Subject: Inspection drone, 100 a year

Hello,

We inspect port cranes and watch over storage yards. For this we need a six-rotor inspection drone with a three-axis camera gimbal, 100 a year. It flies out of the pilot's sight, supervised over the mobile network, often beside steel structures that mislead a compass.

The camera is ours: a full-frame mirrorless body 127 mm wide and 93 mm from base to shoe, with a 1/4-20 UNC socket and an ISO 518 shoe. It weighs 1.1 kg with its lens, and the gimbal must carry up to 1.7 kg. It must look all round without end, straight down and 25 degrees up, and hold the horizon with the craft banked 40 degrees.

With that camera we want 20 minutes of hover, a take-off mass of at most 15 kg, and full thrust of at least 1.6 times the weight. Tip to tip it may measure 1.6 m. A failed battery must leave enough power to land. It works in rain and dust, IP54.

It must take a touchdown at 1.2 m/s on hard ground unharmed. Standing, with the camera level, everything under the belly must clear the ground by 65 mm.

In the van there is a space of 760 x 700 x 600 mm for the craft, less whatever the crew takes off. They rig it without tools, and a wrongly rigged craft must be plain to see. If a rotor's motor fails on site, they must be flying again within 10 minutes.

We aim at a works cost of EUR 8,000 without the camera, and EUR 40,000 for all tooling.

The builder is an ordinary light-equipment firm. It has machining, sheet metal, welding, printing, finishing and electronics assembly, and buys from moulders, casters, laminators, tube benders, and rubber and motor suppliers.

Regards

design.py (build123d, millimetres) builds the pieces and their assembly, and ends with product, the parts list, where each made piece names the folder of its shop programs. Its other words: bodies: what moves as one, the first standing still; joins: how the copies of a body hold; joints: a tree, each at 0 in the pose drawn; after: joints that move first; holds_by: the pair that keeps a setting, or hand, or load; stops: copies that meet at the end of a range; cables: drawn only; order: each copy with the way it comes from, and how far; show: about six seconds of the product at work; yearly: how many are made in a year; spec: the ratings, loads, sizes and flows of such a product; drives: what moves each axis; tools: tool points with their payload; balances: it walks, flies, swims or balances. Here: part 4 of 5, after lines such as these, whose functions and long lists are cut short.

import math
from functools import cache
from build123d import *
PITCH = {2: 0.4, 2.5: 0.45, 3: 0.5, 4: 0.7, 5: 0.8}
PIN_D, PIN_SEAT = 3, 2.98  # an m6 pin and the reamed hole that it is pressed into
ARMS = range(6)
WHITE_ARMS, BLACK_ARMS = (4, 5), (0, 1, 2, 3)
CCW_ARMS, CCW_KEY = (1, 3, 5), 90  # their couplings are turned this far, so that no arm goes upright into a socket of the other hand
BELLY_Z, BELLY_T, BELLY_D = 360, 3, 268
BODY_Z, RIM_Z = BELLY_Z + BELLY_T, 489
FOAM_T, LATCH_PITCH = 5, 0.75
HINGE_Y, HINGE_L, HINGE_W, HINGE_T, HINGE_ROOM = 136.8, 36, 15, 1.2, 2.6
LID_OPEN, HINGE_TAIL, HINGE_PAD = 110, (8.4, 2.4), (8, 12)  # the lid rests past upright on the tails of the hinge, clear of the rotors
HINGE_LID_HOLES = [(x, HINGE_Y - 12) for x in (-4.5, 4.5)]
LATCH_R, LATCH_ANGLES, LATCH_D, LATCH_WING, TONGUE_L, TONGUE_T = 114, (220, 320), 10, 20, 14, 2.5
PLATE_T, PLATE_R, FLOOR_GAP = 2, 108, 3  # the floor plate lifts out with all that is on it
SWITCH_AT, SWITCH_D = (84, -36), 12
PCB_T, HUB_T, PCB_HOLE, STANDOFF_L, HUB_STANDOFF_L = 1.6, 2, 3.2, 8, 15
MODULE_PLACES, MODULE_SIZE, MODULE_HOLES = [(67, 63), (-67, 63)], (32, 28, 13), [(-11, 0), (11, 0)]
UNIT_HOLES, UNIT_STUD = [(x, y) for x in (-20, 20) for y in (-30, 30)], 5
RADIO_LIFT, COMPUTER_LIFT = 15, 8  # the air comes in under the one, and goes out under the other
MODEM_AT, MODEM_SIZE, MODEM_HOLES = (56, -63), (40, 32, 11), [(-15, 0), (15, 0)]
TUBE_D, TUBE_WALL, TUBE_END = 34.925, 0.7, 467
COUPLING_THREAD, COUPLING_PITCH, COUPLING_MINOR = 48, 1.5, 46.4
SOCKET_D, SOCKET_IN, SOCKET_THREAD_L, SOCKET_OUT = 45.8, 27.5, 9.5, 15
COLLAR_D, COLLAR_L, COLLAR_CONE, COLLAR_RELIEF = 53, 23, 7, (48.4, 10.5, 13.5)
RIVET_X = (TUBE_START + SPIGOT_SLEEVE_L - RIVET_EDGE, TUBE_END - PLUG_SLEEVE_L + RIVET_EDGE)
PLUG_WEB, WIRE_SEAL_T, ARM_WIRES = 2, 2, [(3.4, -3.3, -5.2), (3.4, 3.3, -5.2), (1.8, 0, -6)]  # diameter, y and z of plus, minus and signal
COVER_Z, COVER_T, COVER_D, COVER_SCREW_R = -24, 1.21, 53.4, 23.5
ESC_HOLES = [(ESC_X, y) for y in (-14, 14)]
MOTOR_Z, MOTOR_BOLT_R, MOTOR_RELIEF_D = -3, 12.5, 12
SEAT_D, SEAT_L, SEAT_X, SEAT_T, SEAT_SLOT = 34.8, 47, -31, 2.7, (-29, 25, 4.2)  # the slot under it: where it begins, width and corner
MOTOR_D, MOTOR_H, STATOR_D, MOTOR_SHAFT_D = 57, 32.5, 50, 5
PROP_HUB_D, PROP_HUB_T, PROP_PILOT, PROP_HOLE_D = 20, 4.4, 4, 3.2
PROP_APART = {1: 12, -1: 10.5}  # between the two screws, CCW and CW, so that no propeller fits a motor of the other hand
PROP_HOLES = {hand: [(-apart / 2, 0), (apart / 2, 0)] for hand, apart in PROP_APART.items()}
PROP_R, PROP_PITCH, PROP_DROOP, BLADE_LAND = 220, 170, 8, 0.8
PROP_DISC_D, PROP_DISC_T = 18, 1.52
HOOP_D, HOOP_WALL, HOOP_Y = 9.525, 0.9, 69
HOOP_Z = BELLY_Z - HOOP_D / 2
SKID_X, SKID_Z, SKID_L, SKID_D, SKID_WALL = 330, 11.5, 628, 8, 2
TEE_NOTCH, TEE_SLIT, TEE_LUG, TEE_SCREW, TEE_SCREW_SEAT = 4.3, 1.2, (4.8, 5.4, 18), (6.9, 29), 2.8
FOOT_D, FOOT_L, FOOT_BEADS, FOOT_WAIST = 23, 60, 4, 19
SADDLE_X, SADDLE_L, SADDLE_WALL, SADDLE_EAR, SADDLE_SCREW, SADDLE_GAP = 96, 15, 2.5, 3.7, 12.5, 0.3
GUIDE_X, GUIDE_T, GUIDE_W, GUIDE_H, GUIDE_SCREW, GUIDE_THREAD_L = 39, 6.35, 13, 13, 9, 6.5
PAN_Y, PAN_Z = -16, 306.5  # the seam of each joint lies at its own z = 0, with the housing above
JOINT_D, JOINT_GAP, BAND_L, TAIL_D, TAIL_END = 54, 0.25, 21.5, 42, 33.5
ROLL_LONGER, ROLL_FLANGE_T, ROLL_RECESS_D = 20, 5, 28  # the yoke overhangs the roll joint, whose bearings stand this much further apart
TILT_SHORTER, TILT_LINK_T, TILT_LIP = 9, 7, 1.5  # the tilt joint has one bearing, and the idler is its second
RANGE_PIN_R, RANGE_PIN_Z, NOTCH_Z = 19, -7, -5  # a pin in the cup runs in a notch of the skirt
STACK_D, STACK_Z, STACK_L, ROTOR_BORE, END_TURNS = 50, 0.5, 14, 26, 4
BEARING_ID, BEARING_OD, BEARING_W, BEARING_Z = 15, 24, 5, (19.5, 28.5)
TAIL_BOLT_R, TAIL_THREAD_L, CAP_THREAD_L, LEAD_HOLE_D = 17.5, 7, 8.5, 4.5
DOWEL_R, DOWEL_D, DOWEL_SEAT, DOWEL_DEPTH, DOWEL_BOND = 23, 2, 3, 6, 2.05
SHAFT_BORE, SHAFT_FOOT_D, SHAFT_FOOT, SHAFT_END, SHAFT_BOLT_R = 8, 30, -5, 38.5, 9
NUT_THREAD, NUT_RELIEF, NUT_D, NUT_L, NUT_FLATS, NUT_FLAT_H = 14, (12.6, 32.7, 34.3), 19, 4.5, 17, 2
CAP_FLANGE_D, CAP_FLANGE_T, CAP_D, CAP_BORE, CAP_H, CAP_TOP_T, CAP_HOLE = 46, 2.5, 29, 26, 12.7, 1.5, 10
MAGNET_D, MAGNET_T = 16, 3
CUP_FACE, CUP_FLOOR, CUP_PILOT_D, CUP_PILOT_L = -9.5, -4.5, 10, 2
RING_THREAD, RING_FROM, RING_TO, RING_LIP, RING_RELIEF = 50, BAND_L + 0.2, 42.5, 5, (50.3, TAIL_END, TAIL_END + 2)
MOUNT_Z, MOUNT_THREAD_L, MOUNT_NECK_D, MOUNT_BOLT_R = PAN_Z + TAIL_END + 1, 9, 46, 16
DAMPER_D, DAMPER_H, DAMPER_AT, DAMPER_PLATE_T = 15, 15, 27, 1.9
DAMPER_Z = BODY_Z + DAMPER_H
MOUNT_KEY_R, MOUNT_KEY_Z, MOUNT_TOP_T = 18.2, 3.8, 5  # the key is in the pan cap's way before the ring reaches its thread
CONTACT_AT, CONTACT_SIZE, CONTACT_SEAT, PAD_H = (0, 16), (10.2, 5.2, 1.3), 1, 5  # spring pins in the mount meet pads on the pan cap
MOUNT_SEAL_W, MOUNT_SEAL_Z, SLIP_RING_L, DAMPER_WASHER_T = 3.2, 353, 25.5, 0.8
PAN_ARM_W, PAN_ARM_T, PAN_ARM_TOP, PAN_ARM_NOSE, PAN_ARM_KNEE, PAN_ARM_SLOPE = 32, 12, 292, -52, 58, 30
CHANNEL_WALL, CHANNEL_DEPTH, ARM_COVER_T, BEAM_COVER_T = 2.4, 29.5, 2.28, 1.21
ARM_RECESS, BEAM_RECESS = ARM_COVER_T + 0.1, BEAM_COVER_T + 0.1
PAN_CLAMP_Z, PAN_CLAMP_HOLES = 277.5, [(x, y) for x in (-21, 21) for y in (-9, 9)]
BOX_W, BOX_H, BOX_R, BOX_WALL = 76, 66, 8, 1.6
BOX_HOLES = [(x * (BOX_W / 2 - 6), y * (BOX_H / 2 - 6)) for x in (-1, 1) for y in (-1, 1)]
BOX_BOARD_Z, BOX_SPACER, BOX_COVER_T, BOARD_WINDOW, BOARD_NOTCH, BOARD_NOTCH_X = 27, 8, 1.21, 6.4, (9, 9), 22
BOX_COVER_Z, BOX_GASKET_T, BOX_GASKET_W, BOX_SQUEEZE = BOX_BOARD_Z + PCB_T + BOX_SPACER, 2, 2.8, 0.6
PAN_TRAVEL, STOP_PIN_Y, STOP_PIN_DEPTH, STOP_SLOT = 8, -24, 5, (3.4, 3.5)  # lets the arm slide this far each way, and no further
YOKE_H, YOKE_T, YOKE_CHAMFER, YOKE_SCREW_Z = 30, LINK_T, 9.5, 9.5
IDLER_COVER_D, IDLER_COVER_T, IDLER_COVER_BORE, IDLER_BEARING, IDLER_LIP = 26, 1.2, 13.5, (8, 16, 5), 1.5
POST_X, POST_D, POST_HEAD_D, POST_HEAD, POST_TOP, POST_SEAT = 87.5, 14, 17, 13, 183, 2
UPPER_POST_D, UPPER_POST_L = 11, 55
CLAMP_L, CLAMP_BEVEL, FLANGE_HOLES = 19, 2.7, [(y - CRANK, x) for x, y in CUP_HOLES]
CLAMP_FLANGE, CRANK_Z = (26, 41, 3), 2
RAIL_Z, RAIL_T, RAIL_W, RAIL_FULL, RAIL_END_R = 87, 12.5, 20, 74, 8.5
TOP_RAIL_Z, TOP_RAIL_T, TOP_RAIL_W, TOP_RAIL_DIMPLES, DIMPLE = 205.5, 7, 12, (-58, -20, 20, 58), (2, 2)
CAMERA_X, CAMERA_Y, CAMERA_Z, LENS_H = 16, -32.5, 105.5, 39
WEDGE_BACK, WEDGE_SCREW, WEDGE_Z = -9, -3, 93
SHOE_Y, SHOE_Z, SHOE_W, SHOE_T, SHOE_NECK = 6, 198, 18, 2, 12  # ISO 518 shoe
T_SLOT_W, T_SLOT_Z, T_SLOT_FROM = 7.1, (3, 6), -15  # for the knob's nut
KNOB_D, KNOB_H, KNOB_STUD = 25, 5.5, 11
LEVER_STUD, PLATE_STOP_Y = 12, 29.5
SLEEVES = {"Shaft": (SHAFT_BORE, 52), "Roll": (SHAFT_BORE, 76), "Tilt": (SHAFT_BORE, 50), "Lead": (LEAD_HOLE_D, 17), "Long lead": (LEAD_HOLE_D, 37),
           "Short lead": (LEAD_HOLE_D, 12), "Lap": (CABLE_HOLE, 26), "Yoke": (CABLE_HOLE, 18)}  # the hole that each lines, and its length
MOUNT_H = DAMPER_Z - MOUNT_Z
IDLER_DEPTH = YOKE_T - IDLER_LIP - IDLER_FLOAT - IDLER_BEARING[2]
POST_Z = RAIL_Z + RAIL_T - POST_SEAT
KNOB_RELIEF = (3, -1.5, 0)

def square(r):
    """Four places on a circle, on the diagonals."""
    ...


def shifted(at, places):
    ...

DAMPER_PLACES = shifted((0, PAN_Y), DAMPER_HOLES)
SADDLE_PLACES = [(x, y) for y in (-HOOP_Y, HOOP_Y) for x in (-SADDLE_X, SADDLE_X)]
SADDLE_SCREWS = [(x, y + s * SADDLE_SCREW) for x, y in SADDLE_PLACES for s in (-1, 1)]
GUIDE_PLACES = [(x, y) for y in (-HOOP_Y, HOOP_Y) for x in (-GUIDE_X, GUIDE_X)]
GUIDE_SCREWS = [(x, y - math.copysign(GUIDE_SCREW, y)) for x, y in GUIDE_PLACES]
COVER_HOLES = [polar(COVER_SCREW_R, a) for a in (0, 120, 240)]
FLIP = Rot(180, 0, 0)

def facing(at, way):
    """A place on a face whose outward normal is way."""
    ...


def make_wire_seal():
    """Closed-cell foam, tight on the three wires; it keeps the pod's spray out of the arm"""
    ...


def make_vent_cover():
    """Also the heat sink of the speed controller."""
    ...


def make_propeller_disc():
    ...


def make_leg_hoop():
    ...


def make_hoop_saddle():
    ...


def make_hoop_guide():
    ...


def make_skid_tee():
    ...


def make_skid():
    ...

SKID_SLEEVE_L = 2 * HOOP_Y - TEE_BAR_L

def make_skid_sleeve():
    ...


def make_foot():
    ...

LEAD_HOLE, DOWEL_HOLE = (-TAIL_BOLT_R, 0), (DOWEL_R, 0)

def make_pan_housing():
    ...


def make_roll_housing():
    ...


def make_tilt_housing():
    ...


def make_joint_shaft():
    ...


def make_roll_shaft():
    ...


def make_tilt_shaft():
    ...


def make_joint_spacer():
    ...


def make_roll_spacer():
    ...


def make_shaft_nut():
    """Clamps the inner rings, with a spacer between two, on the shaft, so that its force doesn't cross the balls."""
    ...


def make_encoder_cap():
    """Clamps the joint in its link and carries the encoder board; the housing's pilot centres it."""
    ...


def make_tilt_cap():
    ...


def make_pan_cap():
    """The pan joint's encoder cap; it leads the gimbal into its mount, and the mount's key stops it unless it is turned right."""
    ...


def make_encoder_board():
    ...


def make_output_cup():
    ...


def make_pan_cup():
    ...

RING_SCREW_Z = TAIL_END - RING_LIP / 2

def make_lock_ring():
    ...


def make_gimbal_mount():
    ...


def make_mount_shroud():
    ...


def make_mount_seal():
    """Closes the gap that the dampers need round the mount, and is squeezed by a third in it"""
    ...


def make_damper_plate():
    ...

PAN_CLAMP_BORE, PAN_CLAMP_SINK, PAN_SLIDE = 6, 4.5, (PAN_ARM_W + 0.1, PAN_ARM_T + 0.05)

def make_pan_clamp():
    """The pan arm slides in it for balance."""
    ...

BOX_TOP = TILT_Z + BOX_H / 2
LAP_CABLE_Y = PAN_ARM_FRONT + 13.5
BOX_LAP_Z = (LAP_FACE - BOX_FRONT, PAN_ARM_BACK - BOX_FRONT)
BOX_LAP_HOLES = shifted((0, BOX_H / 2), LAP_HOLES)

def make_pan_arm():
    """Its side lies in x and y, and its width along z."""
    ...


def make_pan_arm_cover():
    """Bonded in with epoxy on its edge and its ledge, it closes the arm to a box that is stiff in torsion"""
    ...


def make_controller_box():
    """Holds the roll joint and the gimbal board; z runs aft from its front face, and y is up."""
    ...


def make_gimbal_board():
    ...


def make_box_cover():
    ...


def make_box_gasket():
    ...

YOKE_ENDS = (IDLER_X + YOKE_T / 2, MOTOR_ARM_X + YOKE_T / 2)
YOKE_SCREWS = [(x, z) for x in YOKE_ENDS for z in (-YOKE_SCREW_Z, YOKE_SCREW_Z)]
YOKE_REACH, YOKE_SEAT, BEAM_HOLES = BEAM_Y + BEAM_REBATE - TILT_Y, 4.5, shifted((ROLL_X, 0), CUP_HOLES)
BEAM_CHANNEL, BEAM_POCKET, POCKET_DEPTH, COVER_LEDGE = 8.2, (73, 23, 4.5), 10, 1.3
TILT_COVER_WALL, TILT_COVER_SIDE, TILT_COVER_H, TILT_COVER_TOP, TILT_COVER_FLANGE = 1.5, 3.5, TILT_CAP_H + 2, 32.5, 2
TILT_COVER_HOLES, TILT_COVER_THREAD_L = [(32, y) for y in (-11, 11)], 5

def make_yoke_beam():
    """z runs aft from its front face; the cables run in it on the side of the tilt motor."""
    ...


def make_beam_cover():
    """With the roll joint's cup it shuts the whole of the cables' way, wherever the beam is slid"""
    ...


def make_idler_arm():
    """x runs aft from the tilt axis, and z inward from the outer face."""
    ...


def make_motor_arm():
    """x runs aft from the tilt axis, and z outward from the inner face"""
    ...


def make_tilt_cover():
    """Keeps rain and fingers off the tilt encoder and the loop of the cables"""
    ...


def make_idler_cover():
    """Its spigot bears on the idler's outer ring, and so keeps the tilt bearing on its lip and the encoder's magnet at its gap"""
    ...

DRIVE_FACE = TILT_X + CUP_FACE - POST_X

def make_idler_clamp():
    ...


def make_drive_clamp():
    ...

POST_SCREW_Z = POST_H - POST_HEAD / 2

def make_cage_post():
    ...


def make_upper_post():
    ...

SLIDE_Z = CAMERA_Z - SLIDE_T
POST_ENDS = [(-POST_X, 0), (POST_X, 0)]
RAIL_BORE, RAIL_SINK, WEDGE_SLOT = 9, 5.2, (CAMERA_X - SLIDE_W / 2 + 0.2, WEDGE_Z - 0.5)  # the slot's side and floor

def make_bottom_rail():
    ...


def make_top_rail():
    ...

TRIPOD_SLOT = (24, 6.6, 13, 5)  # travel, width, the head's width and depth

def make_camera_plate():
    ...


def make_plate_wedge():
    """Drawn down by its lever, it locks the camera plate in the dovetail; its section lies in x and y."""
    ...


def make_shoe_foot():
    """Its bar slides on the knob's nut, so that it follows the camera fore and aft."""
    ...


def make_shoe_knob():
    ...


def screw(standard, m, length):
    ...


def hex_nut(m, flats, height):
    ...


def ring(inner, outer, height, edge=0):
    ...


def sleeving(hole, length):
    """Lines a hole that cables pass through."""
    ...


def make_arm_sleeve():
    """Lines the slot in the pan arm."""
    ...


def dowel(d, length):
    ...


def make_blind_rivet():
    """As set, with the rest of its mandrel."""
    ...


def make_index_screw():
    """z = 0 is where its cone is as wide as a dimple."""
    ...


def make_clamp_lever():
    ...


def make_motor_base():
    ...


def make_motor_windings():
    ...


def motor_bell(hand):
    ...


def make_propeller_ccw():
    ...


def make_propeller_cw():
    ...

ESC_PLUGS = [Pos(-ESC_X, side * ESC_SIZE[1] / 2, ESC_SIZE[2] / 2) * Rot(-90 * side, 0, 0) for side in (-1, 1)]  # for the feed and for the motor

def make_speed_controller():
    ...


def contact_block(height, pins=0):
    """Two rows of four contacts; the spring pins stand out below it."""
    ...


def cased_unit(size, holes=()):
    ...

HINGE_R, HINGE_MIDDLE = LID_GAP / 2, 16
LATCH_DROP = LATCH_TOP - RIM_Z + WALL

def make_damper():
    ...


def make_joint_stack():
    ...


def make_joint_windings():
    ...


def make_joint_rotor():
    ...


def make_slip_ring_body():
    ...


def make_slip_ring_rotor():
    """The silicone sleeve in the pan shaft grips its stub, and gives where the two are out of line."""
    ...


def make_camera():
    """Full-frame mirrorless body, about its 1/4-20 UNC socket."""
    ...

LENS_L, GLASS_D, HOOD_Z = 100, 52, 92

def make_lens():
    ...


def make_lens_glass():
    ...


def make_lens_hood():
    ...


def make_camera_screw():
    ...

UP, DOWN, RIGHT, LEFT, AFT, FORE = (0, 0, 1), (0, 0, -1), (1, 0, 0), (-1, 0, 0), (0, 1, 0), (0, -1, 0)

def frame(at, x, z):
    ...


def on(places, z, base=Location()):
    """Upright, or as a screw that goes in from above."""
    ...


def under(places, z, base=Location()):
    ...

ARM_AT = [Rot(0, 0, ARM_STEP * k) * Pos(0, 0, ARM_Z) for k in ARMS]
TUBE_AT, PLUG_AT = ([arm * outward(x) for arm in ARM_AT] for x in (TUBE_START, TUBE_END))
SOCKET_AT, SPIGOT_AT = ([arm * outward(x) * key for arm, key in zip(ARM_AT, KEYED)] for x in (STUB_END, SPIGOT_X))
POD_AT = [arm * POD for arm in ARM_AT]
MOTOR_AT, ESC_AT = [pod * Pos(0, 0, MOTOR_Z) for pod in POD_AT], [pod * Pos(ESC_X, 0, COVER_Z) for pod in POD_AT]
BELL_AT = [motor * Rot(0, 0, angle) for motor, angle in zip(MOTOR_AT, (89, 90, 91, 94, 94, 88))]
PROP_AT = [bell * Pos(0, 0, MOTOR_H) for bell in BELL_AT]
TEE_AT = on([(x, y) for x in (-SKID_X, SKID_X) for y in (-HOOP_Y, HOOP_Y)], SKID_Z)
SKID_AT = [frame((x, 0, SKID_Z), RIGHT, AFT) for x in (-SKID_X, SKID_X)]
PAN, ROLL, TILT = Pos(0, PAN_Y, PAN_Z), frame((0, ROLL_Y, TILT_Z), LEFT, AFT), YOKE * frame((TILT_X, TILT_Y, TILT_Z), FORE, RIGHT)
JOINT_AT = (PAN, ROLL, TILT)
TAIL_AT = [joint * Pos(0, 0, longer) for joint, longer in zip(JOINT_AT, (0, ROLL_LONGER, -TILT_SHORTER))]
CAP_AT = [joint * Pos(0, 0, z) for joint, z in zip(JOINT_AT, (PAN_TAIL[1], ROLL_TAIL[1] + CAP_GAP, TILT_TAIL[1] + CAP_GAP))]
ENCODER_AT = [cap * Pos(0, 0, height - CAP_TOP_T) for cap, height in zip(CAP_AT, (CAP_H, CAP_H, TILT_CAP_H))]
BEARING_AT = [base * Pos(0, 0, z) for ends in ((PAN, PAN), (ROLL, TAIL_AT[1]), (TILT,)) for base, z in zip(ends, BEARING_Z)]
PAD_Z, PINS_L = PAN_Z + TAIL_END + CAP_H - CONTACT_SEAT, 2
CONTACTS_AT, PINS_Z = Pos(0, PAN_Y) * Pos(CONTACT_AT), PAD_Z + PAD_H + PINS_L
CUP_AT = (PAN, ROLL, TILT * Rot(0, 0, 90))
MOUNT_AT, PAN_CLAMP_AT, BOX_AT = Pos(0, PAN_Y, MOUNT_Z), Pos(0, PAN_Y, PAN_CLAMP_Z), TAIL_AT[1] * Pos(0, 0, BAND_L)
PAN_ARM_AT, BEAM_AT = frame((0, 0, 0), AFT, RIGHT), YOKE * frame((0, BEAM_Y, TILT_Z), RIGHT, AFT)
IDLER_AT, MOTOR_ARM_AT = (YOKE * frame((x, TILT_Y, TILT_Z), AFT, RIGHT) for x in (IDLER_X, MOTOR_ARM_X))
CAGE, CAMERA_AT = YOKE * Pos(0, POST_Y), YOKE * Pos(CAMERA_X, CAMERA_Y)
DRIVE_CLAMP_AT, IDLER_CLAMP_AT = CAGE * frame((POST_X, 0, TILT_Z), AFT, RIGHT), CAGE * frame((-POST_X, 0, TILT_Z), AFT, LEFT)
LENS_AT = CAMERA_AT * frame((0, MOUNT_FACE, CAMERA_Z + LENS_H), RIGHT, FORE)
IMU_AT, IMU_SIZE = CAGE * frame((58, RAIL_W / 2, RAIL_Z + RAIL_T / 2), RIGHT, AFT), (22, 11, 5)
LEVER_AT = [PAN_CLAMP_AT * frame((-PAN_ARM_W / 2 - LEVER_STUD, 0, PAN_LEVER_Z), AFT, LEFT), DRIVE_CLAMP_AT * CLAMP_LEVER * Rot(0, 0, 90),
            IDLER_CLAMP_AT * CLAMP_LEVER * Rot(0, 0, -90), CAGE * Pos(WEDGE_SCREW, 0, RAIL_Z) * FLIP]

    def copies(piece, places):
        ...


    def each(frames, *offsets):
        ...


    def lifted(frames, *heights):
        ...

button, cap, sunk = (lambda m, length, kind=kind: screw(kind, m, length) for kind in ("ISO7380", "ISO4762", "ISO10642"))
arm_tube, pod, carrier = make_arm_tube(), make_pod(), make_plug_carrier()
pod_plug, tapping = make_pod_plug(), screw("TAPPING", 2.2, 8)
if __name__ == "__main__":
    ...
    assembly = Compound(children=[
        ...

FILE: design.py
        *copies(make_wire_seal(), lifted(PLUG_AT, -PLUG_WEB - WIRE_SEAL_T)),  # Wire seal
        *copies(make_blind_rivet(), each(ARM_AT, *[Pos(x, 0, TUBE_D / 2) for x in RIVET_X])),  # Tube rivet
        *copies(pod, [POD_AT[k] for k in BLACK_ARMS]),  # Black pod
        *copies(pod, [POD_AT[k] for k in WHITE_ARMS]),  # White pod
        *copies(make_motor_base(), MOTOR_AT),  # Motor base
        *copies(make_motor_windings(), MOTOR_AT),  # Motor stator
        *copies(ring(MOTOR_SHAFT_D, 13, 4, 0.2), lifted(MOTOR_AT, 2, 19)),  # Motor bearing
        *copies(motor_bell(1), BELL_AT[1::2]),  # Motor bell CCW
        *copies(motor_bell(-1), BELL_AT[0::2]),  # Motor bell CW
        *copies(cap(3, 6), each(POD_AT, *under(square(MOTOR_BOLT_R), MOTOR_Z - SEAT_T))),  # Motor screw
        *copies(make_vent_cover(), lifted(POD_AT, COVER_Z - COVER_T)),  # Vent cover
        *copies(make_speed_controller(), ESC_AT),  # Speed controller
        *copies(pod_plug, each(ESC_AT, ESC_PLUGS[0])),  # Feed plug
        *copies(pod_plug, each(ESC_AT, ESC_PLUGS[1])),  # Motor plug
        *copies(button(2.5, 5), each(POD_AT, *under(ESC_HOLES, COVER_Z - COVER_T))),  # Controller screw
        *copies(tapping, each(POD_AT, *under(COVER_HOLES, COVER_Z - COVER_T))),  # Vent screw
        *copies(make_propeller_ccw(), PROP_AT[1::2]),  # Propeller CCW
        *copies(make_propeller_cw(), PROP_AT[0::2]),  # Propeller CW
        *copies(make_propeller_disc(), lifted(PROP_AT, PROP_HUB_T)),  # Propeller disc
        *copies(button(3, 10), [at for k in ARMS for at in on(PROP_HOLES[1 if k in CCW_ARMS else -1], PROP_HUB_T + PROP_DISC_T, PROP_AT[k])]),  # Propeller screw

        *copies(make_leg_hoop(), on([(0, -HOOP_Y), (0, HOOP_Y)], HOOP_Z)),  # Leg hoop
        *copies(make_hoop_saddle(), [frame((x, y, HOOP_Z), AFT, RIGHT) for x, y in SADDLE_PLACES]),  # Hoop saddle
        *copies(make_hoop_guide(), [frame((x, y, HOOP_Z), (0, -y, 0), (-y, 0, 0)) * Pos(0, 0, -GUIDE_T / 2) for x, y in GUIDE_PLACES]),  # Hoop guide
        *copies(sunk(3, 12), on(SADDLE_SCREWS, BODY_Z)),  # Saddle screw
        *copies(hex_nut(3, 5.5, 4), under(SADDLE_SCREWS, BELLY_Z - SADDLE_GAP - SADDLE_EAR)),  # Saddle nut
        *copies(sunk(3, 8), on(GUIDE_SCREWS, BODY_Z)),  # Guide screw
        *copies(make_skid_tee(), TEE_AT),  # Skid tee
        *copies(tapping, each(TEE_AT, facing((TEE_SCREW[0], TEE_SCREW_SEAT, TEE_SCREW[1]), AFT))),  # Tee screw
        *copies(make_skid(), lifted(SKID_AT, -SKID_L / 2)),  # Skid
        *copies(make_skid_sleeve(), lifted(SKID_AT, -SKID_SLEEVE_L / 2)),  # Skid sleeve
        *copies(make_foot(), lifted(SKID_AT, -SKID_L / 2, SKID_L / 2 - FOOT_L)),  # Foot

        Pos(0, PAN_Y, BELLY_Z) * make_mount_shroud(),  # Mount shroud-1
        *copies(make_damper(), on(DAMPER_PLACES, BODY_Z)),  # Damper
        *copies(ring(4.3, 9, DAMPER_WASHER_T), under(DAMPER_PLACES, BELLY_Z)),  # Damper washer
        *copies(button(4, 8), under(DAMPER_PLACES, BELLY_Z - DAMPER_WASHER_T)),  # Lower damper screw
        *copies(button(4, 6), on(DAMPER_PLACES, DAMPER_Z + DAMPER_PLATE_T)),  # Upper damper screw
        Pos(0, PAN_Y, DAMPER_Z) * make_damper_plate(),  # Damper plate-1
        MOUNT_AT * make_gimbal_mount(),  # Gimbal mount-1
        Pos(0, PAN_Y, MOUNT_SEAL_Z) * make_mount_seal(),  # Mount seal-1
        *copies(button(3, 6), on(square(MOUNT_BOLT_R), MOUNT_H + DAMPER_PLATE_T, MOUNT_AT)),  # Mount screw
        MOUNT_AT * facing((MOUNT_KEY_R, 0, MOUNT_KEY_Z), RIGHT) * dowel(PIN_D, 6),  # Mount key-1
        CONTACTS_AT * Pos(0, 0, PINS_Z) * contact_block(DAMPER_Z - PINS_Z, PINS_L),  # Mount contacts-1
        CONTACTS_AT * Pos(0, 0, PAD_Z) * contact_block(PAD_H),  # Gimbal contacts-1
        PAN * make_lock_ring(),  # Lock ring-1
        PAN * facing((-(TAIL_D - 0.04) / 2 - 6, 0, RING_SCREW_Z), LEFT) * screw("ISO4026", 3, 6),  # Safety screw-1
        PAN * Pos(0, 0, TAIL_END + CAP_H) * make_slip_ring_body(),  # Slip ring body-1
        PAN * Pos(0, 0, TAIL_END + CAP_H) * make_slip_ring_rotor(),  # Slip ring rotor-1

        PAN * make_pan_housing(),  # Pan housing-1
        ROLL * make_roll_housing(),  # Roll housing-1
        TILT * make_tilt_housing(),  # Tilt housing-1
        *copies(make_joint_stack(), lifted(JOINT_AT, STACK_Z)),  # Joint stator
        *copies(make_joint_windings(), lifted(JOINT_AT, STACK_Z)),  # Joint windings
        *copies(make_joint_rotor(), lifted(JOINT_AT, STACK_Z - 2)),  # Joint rotor
        PAN * make_joint_shaft(),  # Joint shaft-1
        ROLL * make_roll_shaft(),  # Roll shaft-1
        TILT * make_tilt_shaft(),  # Tilt shaft-1
        *copies(ring(BEARING_ID, 17.9, BEARING_W), BEARING_AT),  # Joint bearing inner
        *copies(ring(18.3, BEARING_OD, BEARING_W), BEARING_AT),  # Joint bearing outer
        PAN * Pos(0, 0, BEARING_Z[0] + BEARING_W) * make_joint_spacer(),  # Joint spacer-1
        ROLL * Pos(0, 0, BEARING_Z[0] + BEARING_W) * make_roll_spacer(),  # Roll spacer-1
        *copies(make_shaft_nut(), lifted(TAIL_AT, TAIL_END)),  # Shaft nut
        *copies(ring(SHAFT_BORE, MAGNET_D, MAGNET_T), lifted(TAIL_AT, SHAFT_END)),  # Encoder magnet
        CAP_AT[0] * make_pan_cap(),  # Pan cap-1
        CAP_AT[1] * make_encoder_cap(),  # Encoder cap-1
        CAP_AT[2] * make_tilt_cap(),  # Tilt cap-1
        *copies(make_encoder_board(), each(ENCODER_AT, FLIP)),  # Encoder board
        *copies(cap(3, 20), on(square(TAIL_BOLT_R), CAP_H, CAP_AT[0])),  # Pan cap screw
        *copies(cap(3, 8), each(CAP_AT[1:], *on(square(TAIL_BOLT_R), CAP_FLANGE_T))),  # Cap screw
        *copies(dowel(DOWEL_D, 8), each((TAIL_AT[1], TILT), Pos(*DOWEL_HOLE, BAND_L - 2.5))),  # Joint dowel
        PAN * make_pan_cup(),  # Pan cup-1
        Pos(0, PAN_Y + STOP_PIN_Y, PAN_ARM_TOP + STOP_PIN_DEPTH) * FLIP * dowel(PIN_D, 8),  # Stop pin-1
        *copies(make_output_cup(), CUP_AT[1:]),  # Output cup
        *copies(dowel(PIN_D, 10), each(CUP_AT[1:], facing((0, -RANGE_PIN_R, RANGE_PIN_Z), FORE))),  # Range pin
        *copies(sunk(3, 10), each(JOINT_AT, *under(square(SHAFT_BOLT_R), CUP_FACE))),  # Cup screw

        PAN_CLAMP_AT * make_pan_clamp(),  # Pan clamp-1
        *copies(cap(3, 16), under(PAN_CLAMP_HOLES, PAN_CLAMP_SINK, PAN_CLAMP_AT)),  # Pan clamp screw
        *copies(make_clamp_lever(), LEVER_AT),  # Clamp lever
        PAN_ARM_AT * make_pan_arm(),  # Pan arm-1
        PAN_ARM_AT * Pos(0, 0, PAN_ARM_W / 2 - ARM_RECESS) * make_pan_arm_cover(),  # Pan arm cover-1
        BOX_AT * make_controller_box(),  # Controller box-1
        *copies(button(3, 16), on(BOX_LAP_HOLES, BOX_LAP_Z[1], BOX_AT)),  # Lap screw
        BOX_AT * Pos(0, 0, BOX_BOARD_Z) * make_gimbal_board(),  # Gimbal board-1
        *copies(ring(3.2, 6, BOX_SPACER), on(BOX_HOLES, BOX_BOARD_Z + PCB_T, BOX_AT)),  # Box spacer
        BOX_AT * Pos(0, 0, BOX_COVER_Z - BOX_GASKET_T) * make_box_gasket(),  # Box gasket-1
        BOX_AT * Pos(0, 0, BOX_COVER_Z) * make_box_cover(),  # Box cover-1
        *copies(button(3, 16), on(BOX_HOLES, BOX_COVER_Z + BOX_COVER_T, BOX_AT)),  # Box screw

        BEAM_AT * make_yoke_beam(),  # Yoke beam-1
        *copies(button(3, 16), under(BEAM_HOLES, 0, BEAM_AT)),  # Beam screw

        BEAM_AT * Pos(0, 0, YOKE_T - BEAM_RECESS) * make_beam_cover(),  # Beam cover-1
        IDLER_AT * make_idler_arm(),  # Idler arm-1
        MOTOR_ARM_AT * make_motor_arm(),  # Motor arm-1
        MOTOR_ARM_AT * Pos(0, 0, TILT_LINK_T) * make_tilt_cover(),  # Tilt cover-1
        *copies(button(2.5, 5), on(TILT_COVER_HOLES, YOKE_T + TILT_COVER_FLANGE, MOTOR_ARM_AT)),  # Tilt cover screw
        *copies(cap(4, 12), on(YOKE_SCREWS, YOKE_SEAT, BEAM_AT)),  # Yoke screw
        IDLER_AT * Pos(0, 0, IDLER_DEPTH) * ring(IDLER_BEARING[0], 10.6, IDLER_BEARING[2]),  # Idler bearing inner-1
        IDLER_AT * Pos(0, 0, IDLER_DEPTH) * ring(11, *IDLER_BEARING[1:]),  # Idler bearing outer-1
        IDLER_AT * make_idler_cover(),  # Idler cover-1

        IDLER_CLAMP_AT * make_idler_clamp(),  # Idler clamp-1
        DRIVE_CLAMP_AT * make_drive_clamp(),  # Drive clamp-1
        *copies(cap(3, 8), under(FLANGE_HOLES, DRIVE_FACE - CLAMP_FLANGE[2], DRIVE_CLAMP_AT)),  # Flange screw
        *copies(make_index_screw(), each((IDLER_CLAMP_AT, DRIVE_CLAMP_AT), facing((POST_D / 2, 0, 0), RIGHT))),  # Index screw
        *copies(make_cage_post(), on(POST_ENDS, POST_Z, CAGE)),  # Cage post
        *copies(make_upper_post(), on(POST_ENDS, TOP_RAIL_Z - UPPER_POST_L, CAGE)),  # Upper post
        *copies(screw("ISO4026", 3, 3), each(on(POST_ENDS, POST_Z + POST_SCREW_Z, CAGE), facing((0, (UPPER_POST_D - 0.05) / 2 + 3, 0), AFT))),  # Post set screw
        CAGE * Pos(0, 0, RAIL_Z) * make_bottom_rail(),  # Bottom rail-1
        *copies(cap(5, 12), under(POST_ENDS, RAIL_Z + RAIL_SINK, CAGE)),  # Bottom rail screw
        CAGE * Pos(0, 0, TOP_RAIL_Z) * make_top_rail(),  # Top rail-1
        *copies(sunk(4, 12), on(POST_ENDS, TOP_RAIL_Z + TOP_RAIL_T, CAGE)),  # Top rail screw
        IMU_AT * cased_unit(IMU_SIZE),  # Inertial sensor-1
        CAGE * frame((0, 0, WEDGE_Z), RIGHT, FORE) * make_plate_wedge(),  # Plate wedge-1
        CAMERA_AT * Pos(0, 0, SLIDE_Z) * make_camera_plate(),  # Camera plate-1
        CAMERA_AT * Pos(0, 0, SLIDE_Z + TRIPOD_SLOT[3]) * FLIP * make_camera_screw(),  # Camera screw-1
        CAMERA_AT * Pos(0, PLATE_STOP_Y, SLIDE_Z) * FLIP * cap(3, 6),  # Stop screw-1
        CAMERA_AT * Pos(0, 0, CAMERA_Z) * make_camera(),  # Camera-1
        LENS_AT * make_lens(),  # Lens-1
        LENS_AT * Pos(0, 0, LENS_L - 12) * make_lens_glass(),  # Front glass-1
        LENS_AT * Pos(0, 0, HOOD_Z) * make_lens_hood(),  # Lens hood-1
        CAMERA_AT * Pos(0, SHOE_Y, SHOE_Z) * make_shoe_foot(),  # Shoe foot-1
        CAGE * Pos(CAMERA_X, 0, TOP_RAIL_Z + TOP_RAIL_T) * make_shoe_knob(),  # Shoe knob-1
        CAGE * Pos(CAMERA_X, 0, SHOE_Z + T_SLOT_Z[1]) * Rot(180, 0, 90) * hex_nut(4, 7, 2),  # Shoe nut-1

        PAN * Pos(0, 0, CUP_FACE - 1) * sleeving(*SLEEVES["Shaft"]),  # Shaft sleeve-1
        ROLL * Pos(0, 0, CUP_FACE) * sleeving(*SLEEVES["Roll"]),  # Roll sleeve-1
        TILT * Pos(0, 0, CUP_FACE - CLAMP_FLANGE[2]) * sleeving(*SLEEVES["Tilt"]),  # Tilt sleeve-1
        PAN * Pos(*LEAD_HOLE, BEARING_Z[0]) * sleeving(*SLEEVES["Lead"]),  # Lead sleeve-1
        ROLL * Pos(*LEAD_HOLE, BEARING_Z[0]) * sleeving(*SLEEVES["Long lead"]),  # Long lead sleeve-1
        TILT * Pos(*LEAD_HOLE, BEARING_Z[0]) * sleeving(*SLEEVES["Short lead"]),  # Short lead sleeve-1
        Pos(0, PAN_Y, PAN_ARM_TOP - CHANNEL_WALL) * make_arm_sleeve(),  # Arm sleeve-1
        Pos(0, LAP_CABLE_Y, BOX_TOP - BOX_WALL - 0.5) * sleeving(*SLEEVES["Lap"]),  # Lap sleeve-1
        BEAM_AT * Pos(YOKE_ENDS[1], 0, YOKE_T - POCKET_DEPTH + 0.3) * FLIP * sleeving(*SLEEVES["Yoke"]),  # Yoke sleeve-1
    ])


# The product

ALU, HARD_ALU, SHEET_ALU, LAMINATE, NYLON = "aluminium 6061-T6", "aluminium 7075-T6", "aluminium 5052-H32", "phenolic laminate", "PA6-GF30"
STEEL = "alloy steel 42CrMo4"
BLACK, WHITE, ANODISED, CARBON = "black paint", "white paint", "black anodised", "black plastic"


def made(folder, material, finish=ANODISED, **more):
    return {"folder": folder, "material": material, "finish": finish, **more}


def bought(name, material, finish, grams, *threads, **more):
    return {"bought": name, "material": material, "finish": finish, "grams": grams, **({"threads": list(threads)} if threads else {}), **more}


def standard(name, finish="blackened steel"):
    return {"bought": name, "finish": finish}


def thread(d, z0, z1, at=(0, 0), male=False, pitch=None):
    return {"male": male, "d": d, "pitch": pitch or PITCH[d], "from": [*at, z0], "to": [*at, z1]}


def threads(d, z0, z1, places):
    return [thread(d, z0, z1, at) for at in places]


def names(piece, count, k=0):
    """The k-th set of count copies."""
    return [f"{piece}-{k * count + n + 1}" for n in range(count)]


def one(piece, k=0):
    return f"{piece}-{k + 1}"


def ones(*pieces, k=0):
    return [one(piece, k) for piece in pieces]


def coloured(piece, k):
    return one(f"White {piece}", WHITE_ARMS.index(k)) if k in WHITE_ARMS else one(f"Black {piece}", BLACK_ARMS.index(k))


def handed(piece, k):
    return one(f"{piece} CCW" if k in CCW_ARMS else f"{piece} CW", k // 2)


def spot(base, *at):
    return [round(v, 3) for v in (base * Pos(*at)).position]


def way(base, local=UP):
    return [round(v, 6) for v in (base * Pos(*local)).position - base.position]


OUTRUNNER = f"brushless outrunner motor 5012, 340 rpm/V, 22 V 800 W, propeller threads {PROP_APART[1]} apart for CCW and {PROP_APART[-1]} for CW"
TORQUE_MOTOR = "frameless torque motor 50 x 14, bore 26, 0.42 N m, gimbal winding 24 V 1.7 A"
CAMERA_KIT = "full-frame mirrorless camera with lens and hood, 5 V USB supply"
PACK = "lithium polymer battery pack 6S 22.2 V 16 Ah 15 C, with fuse, protection and thermistor, and shrouded QS8-S anti-spark socket 150 A"
SLIP_RING, LATCH = "capsule slip ring 12.5 mm, 18 ways of 2 A", "quarter-turn latch 10 mm with detent"
FAN = "axial fan 50 x 50 x 10, 12 V, 18 m3/h"
HINGE = f"stop hinge 36 x 30, one leaf tapped, opens to {LID_OPEN} degrees"

PIECES = {
    "Body shell": made("body_shell", "PA6", WHITE), "Lid": made("lid", "ASA", "white plastic"),
    "Lid ring": made("lid_ring", LAMINATE, CARBON), "Lid gasket": made("lid_gasket", "foam", "black rubber"),
    "Belly plate": made("belly_plate", LAMINATE, CARBON), "Vent filter": made("vent_filter", "felt", "black"),
    "Centre frame": made("centre_frame", ALU), "Deck": made("deck", SHEET_ALU), "Battery pad": made("battery_pad", "foam", "black rubber"),
    "Floor plate": made("floor_plate", LAMINATE, CARBON), "Vent gasket": made("vent_gasket", "foam", "black rubber"),
    "Power hub": made("power_hub", "FR4", "black"), "Supply board": made("supply_board", "FR4", "green"),
    "Arm socket": made("arm_socket", HARD_ALU, threads=[thread(COUPLING_THREAD, 0, SOCKET_THREAD_L, male=True, pitch=COUPLING_PITCH)]),
    "Arm collar": made("arm_collar", ALU, threads=[thread(COUPLING_THREAD, 0.3, COLLAR_RELIEF[1], pitch=COUPLING_PITCH)]),
    "Arm spigot": made("arm_spigot", HARD_ALU), "Tube plug": made("tube_plug", ALU),
    "Socket carrier": made("plug_carrier", LAMINATE, CARBON), "Plug carrier": made("plug_carrier", LAMINATE, CARBON),
    "Black tube": made("arm_tube", ALU, BLACK), "White tube": made("arm_tube", ALU, WHITE),
    "Black pod": made("pod", "resin", BLACK), "White pod": made("pod", "resin", WHITE),
    "Vent cover": made("vent_cover", SHEET_ALU),
    "Wire seal": made("wire_seal", "foam", "black rubber"), "Propeller disc": made("propeller_disc", SHEET_ALU),
    "Leg hoop": made("leg_hoop", STEEL, BLACK), "Hoop saddle": made("hoop_saddle", ALU), "Hoop guide": made("hoop_guide", ALU),
    "Skid tee": made("skid_tee", NYLON, CARBON), "Skid sleeve": made("skid_sleeve", ALU),
    "Foot": made("foot", "rubber EPDM", "black rubber"),
    "Mount shroud": made("mount_shroud", ALU), "Mount seal": made("mount_seal", "foam", "black rubber"), "Damper plate": made("damper_plate", SHEET_ALU),
    "Gimbal mount": made("gimbal_mount", ALU, threads=[thread(RING_THREAD, 0, MOUNT_THREAD_L, male=True, pitch=1)]),
    "Lock ring": made("lock_ring", ALU, threads=[thread(RING_THREAD, RING_RELIEF[2], RING_TO, pitch=1)]),
    "Pan housing": made("pan_housing", ALU), "Roll housing": made("roll_housing", ALU), "Tilt housing": made("tilt_housing", ALU),
    **{name: made(folder, HARD_ALU, "aluminium", threads=[thread(NUT_THREAD, NUT_RELIEF[2] + longer, SHAFT_END + longer, male=True, pitch=1)])
       for name, folder, longer in (("Joint shaft", "joint_shaft", 0), ("Roll shaft", "roll_shaft", ROLL_LONGER), ("Tilt shaft", "tilt_shaft", -TILT_SHORTER))},
    "Joint spacer": made("joint_spacer", HARD_ALU, "aluminium"), "Roll spacer": made("roll_spacer", HARD_ALU, "aluminium"),
    "Shaft nut": made("shaft_nut", HARD_ALU, "aluminium", threads=[thread(NUT_THREAD, 0, NUT_L, pitch=1)]),
    "Pan cap": made("pan_cap", ALU), "Encoder cap": made("encoder_cap", HARD_ALU), "Tilt cap": made("tilt_cap", HARD_ALU),
    "Encoder board": made("encoder_board", "FR4", "green"),
    "Pan cup": made("pan_cup", ALU), "Output cup": made("output_cup", ALU), "Pan clamp": made("pan_clamp", ALU),
    "Pan arm": made("pan_arm", ALU), "Pan arm cover": made("pan_arm_cover", SHEET_ALU),
    "Controller box": made("controller_box", ALU), "Gimbal board": made("gimbal_board", "FR4", "green"), "Box cover": made("box_cover", SHEET_ALU),
    "Box gasket": made("box_gasket", "foam", "black rubber"), "Yoke beam": made("yoke_beam", ALU), "Beam cover": made("beam_cover", SHEET_ALU),
    "Idler arm": made("idler_arm", ALU), "Motor arm": made("motor_arm", ALU), "Idler cover": made("idler_cover", ALU),
    "Tilt cover": made("tilt_cover", "ASA", CARBON),
    "Idler clamp": made("idler_clamp", HARD_ALU), "Drive clamp": made("drive_clamp", HARD_ALU),
    "Cage post": made("cage_post", ALU), "Upper post": made("upper_post", ALU), "Bottom rail": made("bottom_rail", ALU), "Top rail": made("top_rail", ALU),
    "Plate wedge": made("plate_wedge", HARD_ALU), "Camera plate": made("camera_plate", ALU),
    "Shoe foot": made("shoe_foot", ALU),
    "Shoe knob": made("shoe_knob", ALU, threads=[thread(4, -KNOB_STUD, KNOB_RELIEF[1], male=True)]),

    "Motor base": bought(OUTRUNNER, "aluminium", ANODISED, 18, *threads(3, 0, 4, square(MOTOR_BOLT_R))),
    "Motor stator": bought(OUTRUNNER, "laminated steel and copper", "copper", 98),
    "Motor bearing": bought(OUTRUNNER, "bearing steel", "steel", 2.3),
    **{f"Motor bell {hand}": bought(OUTRUNNER, "aluminium, steel and magnets", ANODISED, 66, *threads(3, MOTOR_H, MOTOR_H - 6, PROP_HOLES[sense]))
       for hand, sense in (("CW", -1), ("CCW", 1))},
    "Speed controller": bought("electronic speed controller 60 A, 6 cells, DShot, potted, IP67, with sealed sockets for feed and motor", "aluminium and FR4", ANODISED, 22,
                               *threads(2.5, 0, 5, [(0, y) for _, y in ESC_HOLES])),
    "Feed plug": bought("angled plug, two poles of 60 A and a signal contact, sealed", "nylon and gilt brass", "yellow plastic", 2),
    "Motor plug": bought("angled plug, three poles of 60 A, sealed", "nylon and gilt brass", CARBON, 2),
    **{f"Propeller {hand}": bought(f"carbon propeller {2 * PROP_R} x {PROP_PITCH}, {hand}, balanced, pilot 4, two holes {PROP_APART[sense]} apart", "carbon fibre laminate", CARBON, 27)
       for hand, sense in (("CW", -1), ("CCW", 1))},
    "Tube rivet": bought("blind rivet 3 x 6, dome head, aluminium, grip 1.5 to 3.5", "aluminium", "aluminium", 0.3, set=True),
    "Skid": bought(f"pultruded carbon tube, high modulus, 230 GPa, {SKID_D} x {SKID_D - 2 * SKID_WALL}, cut to {SKID_L}", "carbon fibre", CARBON, 37),
    "Arm receptacle": bought("XT60 socket with signal contact, 60 A", "nylon and gilt brass", "yellow plastic", 4),
    "Arm plug": bought("XT60 plug with signal contact, 60 A", "nylon and gilt brass", "yellow plastic", 4),
    "Battery": bought(PACK, "lithium polymer cells", "dark grey plastic", 1884),
    "Socket holder": bought(PACK, "ABS", CARBON, 1), "Battery socket": bought(PACK, "nylon and gilt brass", CARBON, 15),
    "Battery strap": bought("hook-and-loop strap 20 x 350", "nylon webbing", "black", 6, flexible=True),
    "Battery plug": bought("QS8 plug 150 A", "nylon and gilt brass", CARBON, 14),
    "Power module": bought("power module 6 cells 150 A: solid-state switch, on only while its control pair is closed, Hall current sensor and 5 V 3 A supply", "aluminium and FR4", ANODISED, 40,
                           *threads(3, 0, 6, MODULE_HOLES)),
    "Flight controller": bought("flight controller with three inertial units, barometer and two supply inputs, 5 V 2.5 W", "aluminium and FR4", "dark grey paint", 50),
    "Damping pad": bought("self-adhesive damping pad 52 x 35 x 3", "foam", "grey rubber", 1),
    "Radio": bought("video and data radio with fan, 12 V 8 W", "aluminium and FR4", ANODISED, 75, *threads(3, 0, 6, UNIT_HOLES)),
    "Computer": bought("onboard computer with heat sink, 5 V 7 W", "aluminium and FR4", ANODISED, 85, *threads(3, 0, 6, UNIT_HOLES)),
    "Modem": bought("LTE modem, 5 V 2 W", "aluminium and FR4", "aluminium", 22, *threads(3, 0, 6, MODEM_HOLES)),
    "Antenna unit": bought("GNSS receiver with two inputs for heading, compass, LTE and 2.4 GHz antennas, 5 V 0.5 W", "ASA and FR4", CARBON, 38),
    "Heading antenna": bought("active GNSS patch antenna 28 x 28 x 9, 3.3 V through its coaxial lead", "ceramic and FR4", CARBON, 12),
    "Fan frame": bought(FAN, "pbt, glass-filled", CARBON, 13.9), "Fan rotor": bought(FAN, "pbt, glass-filled, on a steel ring magnet", CARBON, 9.6),
    "Fan leads": bought(FAN, "copper wire in pvc", CARBON, 0.17),
    "Arming switch": bought("latching panel push button 12 mm, IP67, 2 A, two separate contacts, closed while the button is out", "stainless steel", "stainless steel", 8, thread(SWITCH_D, 0, 14, male=True, pitch=0.75)),
    "Switch nut": bought("thin panel nut M12x0.75, hexagon 14, 2 thick, brass", "brass", "nickel", 1, thread(SWITCH_D, 0, 2, pitch=0.75)),
    "Floor standoff": bought("broaching standoff M3 x 3 for laminate, blind, knurled shank for hole 4.2", "stainless steel 303", "stainless steel", 0.6,
                             thread(3, FLOOR_GAP, FLOOR_GAP - 5)),
    **{f"{name} standoff": bought(f"hexagon standoff M3 x {length}, male-female, 5.5 across flats, aluminium", "aluminium", "aluminium", grams,
                                  thread(3, 0, 5), thread(3, length, length + UNIT_STUD, male=True))
       for name, length, grams in (("Radio", RADIO_LIFT, 1), ("Computer", COMPUTER_LIFT, 0.6))},
    "Board standoff": bought("hexagon standoff M3 x 8, tapped through, brass", "brass", "brass", 1.3, thread(3, 0, STANDOFF_L)),
    "Hub standoff": bought("hexagon standoff M3 x 15, female-female, 5.5 across flats, aluminium", "aluminium", "aluminium", 0.8,
                           thread(3, 0, 6), thread(3, HUB_STANDOFF_L, HUB_STANDOFF_L - 6)),
    "Box spacer": bought("aluminium round spacer M3 x 8, plain, outside 6", "aluminium", "aluminium", 0.4),
    "Index screw": bought("set screw ISO 4027 M3 x 6, cone point", "stainless steel 303", "stainless steel", 0.2, thread(3, 0.5, 5.4, male=True)),
    "Hinge fixed leaf": bought(HINGE, "brass", "nickel", 12),
    "Hinge moving leaf": bought(HINGE, "brass", "nickel", 6, *threads(2.5, HINGE_R, HINGE_R - 3, shifted((0, -HINGE_Y), HINGE_LID_HOLES))),
    "Latch housing": bought(LATCH, "aluminium", "aluminium", 2, thread(LATCH_D, 0, -8, male=True, pitch=LATCH_PITCH)),
    "Latch nut": bought("thin panel nut M10x0.75, hexagon 12, 2 thick, brass", "brass", "nickel", 0.8, thread(LATCH_D, 0, 2, pitch=LATCH_PITCH)),
    "Latch spindle": bought(LATCH, "stainless steel 303", "stainless steel", 4.5, thread(3, -LATCH_DROP - TONGUE_T + 0.1, 5 - LATCH_DROP)),
    "Latch tongue": bought("latch tongue 14 mm, square hole 5", "stainless steel 304", "stainless steel", 1.8),
    "Damper": bought("rubber buffer mount 15 x 15 M4, two tapped holes", "rubber, 55 shore a", "black rubber", 7, thread(4, 0, 5), thread(4, DAMPER_H, DAMPER_H - 5)),
    "Slip ring body": bought(SLIP_RING, "plastic and gold contacts", CARBON, 7), "Slip ring rotor": bought(SLIP_RING, "plastic and gold rings", CARBON, 3),
    "Mount contacts": bought("spring-pin connector 2 x 4, pitch 2.54, 3 A a pin, pressed in by 1", "nylon and gilt brass", CARBON, 2),
    "Gimbal contacts": bought("pad connector 2 x 4 for spring pins, pitch 2.54, 3 A a pad", "nylon and gilt brass", CARBON, 0.8),
    "Joint stator": bought(TORQUE_MOTOR, "laminated silicon steel", "steel", 69.3), "Joint windings": bought(TORQUE_MOTOR, "copper, potted", "copper", 43),
    "Joint rotor": bought(TORQUE_MOTOR, "steel ring with neodymium magnets", "nickel", 48.8),
    "Encoder magnet": bought(f"ring magnet {MAGNET_D} x {SHAFT_BORE} x {MAGNET_T}, magnetised across", "neodymium", "nickel", 3.4),
    "Clamp lever": bought("adjustable clamping lever M4 x 12, lever 20 mm", "aluminium and steel", ANODISED, 4, thread(4, 0, -LEVER_STUD, male=True)),
    "Inertial sensor": bought("six-axis inertial sensor, potted, I2C 3.3 V", "FR4 and epoxy", CARBON, 2),
    "Camera": bought(CAMERA_KIT, "magnesium and plastic", CARBON, 650, thread(6.35, 0, 6, pitch=1.27)),
    "Lens": bought(CAMERA_KIT, "aluminium and glass", ANODISED, 390),
    "Front glass": bought(CAMERA_KIT, "glass", "#0b57d0 paint", 30),  # its blue is the coating of the glass
    "Lens hood": bought(CAMERA_KIT, "PC", CARBON, 30),
    "Camera screw": bought("camera screw 1/4-20 UNC x 9.5", "stainless steel 303", "stainless steel", 5, thread(6.35, 0, -9.5, male=True, pitch=1.27)),
    **{f"{name} sleeve": bought(f"silicone sleeving {hole - 1} x 0.5, cut to {length}", "silicone", "grey rubber", round(0.0018 * hole * length, 2))
       for name, (hole, length) in SLEEVES.items()},
    "Arm sleeve": bought("silicone sleeving 15 x 0.5, cut to 4", "silicone", "grey rubber", 0.1),
    "Arm seal": standard("ORING 37x1.5", "black rubber"), "Collar ring": standard("ORING 35x1.5", "black rubber"),
    **{name: standard(size, "steel") for size, pieces in {
        "BEARING 6802": ("Joint bearing inner", "Joint bearing outer"), "BEARING 688": ("Idler bearing inner", "Idler bearing outer"),
        "ISO2338 3x6": ("Arm key", "Mount key"), "ISO2338 3x8": ("Stop pin",), "ISO2338 3x10": ("Range pin",), "ISO2338 2x8": ("Joint dowel",),
        "ISO10511 M3": ("Fan nut", "Saddle nut"), "ISO10511 M2.5": ("Hinge nut",), "ISO7089 M2.5": ("Lid washer",),
        "ISO7089 M4": ("Damper washer",), "ISO4035 M4": ("Shoe nut",)}.items() for name in pieces},
    **{name: standard(size) for size, pieces in {
        "ISO7380 M2.5x5": ("Controller screw", "Tilt cover screw"), "ISO7380 M2.5x8": ("Hinge screw", "Lid screw"),
        "ISO7380 M3x4": ("Stub screw",), "ISO7380 M3x5": ("Standoff screw", "Board screw"),
        "ISO7380 M3x6": ("Unit screw", "Module screw", "Floor screw", "Deck screw", "Mount screw", "Tongue screw"), "ISO7380 M3x8": ("Belly screw",),
        "ISO7380 M3x10": ("Propeller screw",), "ISO7380 M3x16": ("Fan screw", "Lap screw", "Beam screw", "Box screw"),
        "ISO7380 M4x6": ("Upper damper screw",), "ISO7380 M4x8": ("Lower damper screw",),
        "ISO4762 M3x6": ("Motor screw", "Stop screw"), "ISO4762 M3x8": ("Cap screw", "Flange screw"),
        "ISO4762 M3x16": ("Pan clamp screw",), "ISO4762 M3x20": ("Pan cap screw",), "ISO4762 M4x12": ("Yoke screw",), "ISO4762 M5x12": ("Bottom rail screw",),
        "ISO10642 M3x8": ("Guide screw", "Socket screw"), "ISO10642 M3x10": ("Cup screw",), "ISO10642 M3x12": ("Saddle screw",), "ISO10642 M4x12": ("Top rail screw",),
        "ISO4026 M3x6": ("Safety screw",), "ISO4026 M3x3": ("Post set screw",),
        "TAPPING 2.2x8": ("Vent screw", "Tee screw")}.items() for name in pieces},
}

# The copies of the pan, the roll and the tilt joint
HOUSINGS, CUPS = ("Pan housing-1", "Roll housing-1", "Tilt housing-1"), ("Pan cup-1", "Output cup-1", "Output cup-2")
SHAFTS, SPACERS = ones("Joint shaft", "Roll shaft", "Tilt shaft"), (["Joint spacer-1"], ["Roll spacer-1"], [])
INNER_RINGS, OUTER_RINGS = ([names(ring_name, 2), names(ring_name, 2, 1), [one(ring_name, 4)]] for ring_name in ("Joint bearing inner", "Joint bearing outer"))
CAPS, CAP_SCREWS = ones("Pan cap", "Encoder cap", "Tilt cap"), (names("Pan cap screw", 4), names("Cap screw", 4), names("Cap screw", 4, 1))
SHAFT_SLEEVES, LEAD_SLEEVES = ones("Shaft sleeve", "Roll sleeve", "Tilt sleeve"), ones("Lead sleeve", "Long lead sleeve", "Short lead sleeve")


def fixed_side(j):
    return [HOUSINGS[j], CAPS[j], LEAD_SLEEVES[j], *CAP_SCREWS[j], *ones("Joint stator", "Joint windings", "Encoder board", k=j), *OUTER_RINGS[j]]


def turning_side(j):
    return [SHAFTS[j], *SPACERS[j], CUPS[j], SHAFT_SLEEVES[j], *ones("Joint rotor", "Shaft nut", "Encoder magnet", k=j),
            *INNER_RINGS[j], *names("Cup screw", 4, j)]


BODIES = {
    "frame": [],
    **{f"rotor {k + 1}": [handed("Motor bell", k), one("Propeller disc", k), handed("Propeller", k), *names("Propeller screw", 2, k)] for k in ARMS},
    "pan link": [*turning_side(0), *fixed_side(1), *names("Pan clamp screw", 4), *names("Lap screw", 4), *names("Box spacer", 4), *names("Box screw", 4),
                 *ones("Slip ring rotor", "Stop pin", "Pan clamp", "Clamp lever", "Pan arm", "Arm sleeve", "Pan arm cover", "Lap sleeve", "Controller box",
                       "Joint dowel", "Gimbal board", "Box gasket", "Box cover")],
    "yoke": [*turning_side(1), *fixed_side(2), *names("Beam screw", 4), *names("Yoke screw", 4), "Joint dowel-2", *names("Tilt cover screw", 2),
             *ones("Range pin", "Yoke beam", "Beam cover", "Idler arm", "Motor arm", "Yoke sleeve", "Tilt cover", "Idler bearing outer", "Idler cover")],
    "cage": [*turning_side(2), "Range pin-2", *names("Flange screw", 4), *names("Clamp lever", 4)[1:],
             *[name for piece in ("Cage post", "Index screw", "Upper post", "Post set screw", "Bottom rail screw", "Top rail screw") for name in names(piece, 2)],
             *ones("Idler bearing inner", "Idler clamp", "Drive clamp", "Bottom rail", "Top rail", "Inertial sensor", "Plate wedge", "Camera plate", "Camera screw",
                   "Stop screw", "Camera", "Lens", "Front glass", "Lens hood", "Shoe foot", "Shoe knob", "Shoe nut")],
    "lid": [*ones("Lid", "Lid ring", "Hinge moving leaf", "Antenna unit"),
            *[name for piece in ("Heading antenna", "Latch housing", "Latch nut", "Lid washer", "Lid screw") for name in names(piece, 2)]],
    **{f"latch {n + 1}": ones("Latch spindle", "Latch tongue", "Tongue screw", k=n) for n in (0, 1)},
}

# Every screw in metal is set with thread-locking adhesive; only the shaft nuts are listed
JOINS = [
    *[[*ones(a, b), "glue"] for a, b in (
        ("Lid ring", "Lid"), ("Antenna unit", "Lid"), ("Lid gasket", "Body shell"), ("Damping pad", "Floor plate"),
        ("Flight controller", "Damping pad"), ("Mount shroud", "Belly plate"), ("Slip ring body", "Pan cap"), ("Gimbal contacts", "Pan cap"),
        ("Inertial sensor", "Bottom rail"), ("Mount seal", "Gimbal mount"), ("Mount contacts", "Gimbal mount"),
        ("Joint dowel", "Controller box"), ("Arm sleeve", "Pan arm"), ("Pan arm cover", "Pan arm"), ("Lap sleeve", "Controller box"),
        ("Box gasket", "Box cover"), ("Yoke sleeve", "Motor arm"), ("Vent gasket", "Belly plate"))],
    # Bedded in sealant and screwed, so that no water passes the gasket by
    ["Centre frame-1", "Belly plate-1", "glue"], ["Hinge fixed leaf-1", "Body shell-1", "glue"], *[[name, "Lid-1", "glue"] for name in names("Latch housing", 2)],
    # It goes in once the cage is closed, and is clamped to its arm with 10 N until the epoxy has set, which preloads both tilt bearings.
    ["Idler cover-1", "Idler arm-1", "glue"],
    # On a bed of sealant, and prised off to change a cable
    ["Beam cover-1", "Yoke beam-1", "glue"],
    # The saddle screws are bonded in, so that a hoop comes off with its nuts alone.
    *[[name, "Belly plate-1", "glue"] for name in names("Vent filter", 2) + names("Saddle screw", 8)],
    # The shell carries no arm. Elastic sealant closes it to the belly plate, to the sockets and round the stub screws.
    *[[name, "Body shell-1", "glue"] for name in ["Belly plate-1", *names("Arm socket", 6), *names("Stub screw", 6)]],
    *[[name, "Belly plate-1", "press"] for name in names("Floor standoff", 6)],
    # Each post is turned until the tilt axis runs freely with both index screws home, and is then screwed and bonded to its rail.
    *[[name, "Bottom rail-1", "glue"] for name in names("Cage post", 2)],
    *[join for n in (0, 1) for join in (
        [*ones("Battery plug", "Battery socket", k=n), "press"], [*ones("Skid sleeve", "Skid", k=n), "glue"], [*ones("Range pin", "Output cup", k=n), "press"],
        *[[*ones("Socket holder", held, k=n), "glue"] for held in ("Battery", "Battery socket")], [one("Battery pad", n), "Deck-1", "glue"], [one("Heading antenna", n), "Lid-1", "glue"],
        *[[strap, held, "tie"] for strap in names("Battery strap", 2, n) for held in (one("Battery", n), "Deck-1")],
        *[[tee, one("Skid", n), "glue"] for tee in names("Skid tee", 2, n)], *[[foot, one("Skid", n), "press"] for foot in names("Foot", 2, n)],
        *[[one("Skid tee", n + 2 * side), one("Leg hoop", n), "clamp"] for side in (0, 1)])],
    *[join for k in ARMS for join in (
        *[[*ones(a, b, k=k), "glue"] for a, b in (
            ("Socket carrier", "Arm socket"), ("Arm receptacle", "Socket carrier"), ("Plug carrier", "Arm spigot"), ("Arm plug", "Plug carrier"),
            ("Wire seal", "Tube plug"))],
        *[[part, coloured("tube", k), "glue"] for part in (*ones("Arm spigot", "Tube plug", k=k), coloured("pod", k))],
        *[[rivet, sleeve, "stake"] for rivet, sleeve in zip(names("Tube rivet", 2, k), ones("Arm spigot", "Tube plug", k=k))],
        *[[*ones(a, b, k=k), "press"] for a, b in (("Arm key", "Arm spigot"), ("Feed plug", "Speed controller"), ("Motor plug", "Speed controller"))])],
    *[join for j in range(3) for join in (
        *[[one(piece, j), SHAFTS[j], "glue"] for piece in ("Joint rotor", "Encoder magnet", "Shaft nut")], [SHAFT_SLEEVES[j], SHAFTS[j], "glue"],
        [one("Joint stator", j), HOUSINGS[j], "glue"], [LEAD_SLEEVES[j], HOUSINGS[j], "glue"], [one("Encoder board", j), CAPS[j], "glue"],
        *[[name, HOUSINGS[j], "press"] for name in OUTER_RINGS[j]])],
    ["Joint dowel-2", "Motor arm-1", "glue"],
    *[[*ones(a, b), "press"] for a, b in (("Stop pin", "Pan cup"), ("Mount key", "Gimbal mount"), ("Slip ring rotor", "Shaft sleeve"), ("Idler bearing inner", "Idler clamp"))],
    ["Idler clamp-1", "Cage post-1", "clamp"], ["Drive clamp-1", "Cage post-2", "clamp"],
]


def put(parts, side=None, travel=30, **more):
    return {"put": [parts] if isinstance(parts, str) else list(parts), **({"from": list(side), "travel": travel} if side else {}), **more}


def group(name, steps, side=None, travel=30, **more):
    """Built aside, and then put in as one."""
    return [{"group": name, "steps": steps}, put(f"@{name}", side, travel, **more)]


def skid_steps(n):
    ends = list(zip((FORE, AFT), names("Skid tee", 2, n), names("Foot", 2, n)))
    return [put(one("Skid", n)), put(one("Skid sleeve", n), AFT, SKID_L),
            *[put(part, side, travel) for side, tee, foot in ends for part, travel in ((tee, SKID_L / 2), (foot, FOOT_L + 10))]]


def plug_steps(carrier, half, k):
    return [put(one(half, k)), put(one(carrier, k), way(SOCKET_AT[k]))]


def socket_steps(k):
    return [put(one("Arm socket", k)), *group(f"receptacle {k + 1}", plug_steps("Socket carrier", "Arm receptacle", k), way(SOCKET_AT[k]), 50)]


def arm_steps(k):
    out, back, above, below = way(SOCKET_AT[k]), way(SOCKET_AT[k], DOWN), way(POD_AT[k]), way(POD_AT[k], DOWN)
    cover = [put(one("Vent cover", k)), put(one("Speed controller", k), above), put(names("Controller screw", 2, k), below),
             put(one("Feed plug", k), way(POD_AT[k], FORE)), put(one("Motor plug", k), way(POD_AT[k], AFT))]
    return [put(one("Arm spigot", k)), put(one("Arm key", k), way(SPIGOT_AT[k], LEFT)), put(one("Arm seal", k), back, 40),
            *group(f"plug {k + 1}", plug_steps("Plug carrier", "Arm plug", k), back),
            put(coloured("tube", k), out, 50), *group(f"collar {k + 1}", [put(one("Arm collar", k)), put(one("Collar ring", k), out)], out, 260),
            *group(f"tube plug {k + 1}", [put(one("Tube plug", k)), put(one("Wire seal", k), back)], out, 40), put(names("Tube rivet", 2, k), UP),
            put(coloured("pod", k), out, 80),
            put([*ones("Motor base", "Motor stator", k=k), handed("Motor bell", k), *names("Motor bearing", 2, k)], above, 40), put(names("Motor screw", 4, k), below),
            *group(f"vent {k + 1}", cover, below, 25), put(names("Vent screw", 3, k), below)]


def joint_steps(j):
    above, below = way(JOINT_AT[j]), way(JOINT_AT[j], DOWN)
    first, *second = zip(INNER_RINGS[j], OUTER_RINGS[j])
    return [put(HOUSINGS[j]), put(first, below), *[put(part, above, 40) for part in SPACERS[j] + second], put(ones("Joint stator", "Joint windings", k=j), below),
            *group(f"shaft {j + 1}", [put(SHAFTS[j]), put(one("Joint rotor", j), above, 65)], below, 70),
            put(one("Shaft nut", j), above), put(one("Encoder magnet", j), above), put(CUPS[j], below), put(names("Cup screw", 4, j), below),
            *([put(one("Range pin", j - 1), way(CUP_AT[j], FORE))] if j else []), put(SHAFT_SLEEVES[j], above, 80)]

def cap_steps(j):
    cap = [put(CAPS[j]), put(one("Encoder board", j), way(JOINT_AT[j], DOWN))]
    return [*group(f"encoder {j + 1}", cap, way(JOINT_AT[j])), put(CAP_SCREWS[j], way(JOINT_AT[j])), put(LEAD_SLEEVES[j], way(JOINT_AT[j]), 50)]


# The gimbal's leads are drawn in with their crimped contacts bare, and these click into their housings at the boards; each way is open until then.
TILT_ARM_STEPS = [*joint_steps(2), *group("motor arm", [put("Motor arm-1"), put("Joint dowel-2", LEFT), put("Yoke sleeve-1", AFT)], RIGHT), *cap_steps(2),
                  put("Drive clamp-1", LEFT), put(names("Flange screw", 4), LEFT), put("Clamp lever-2", LEFT)]
IDLER_ARM_STEPS = [put("Idler arm-1"), put(ones("Idler bearing inner", "Idler bearing outer"), LEFT), put("Idler clamp-1", RIGHT),
                   put("Clamp lever-3", RIGHT)]
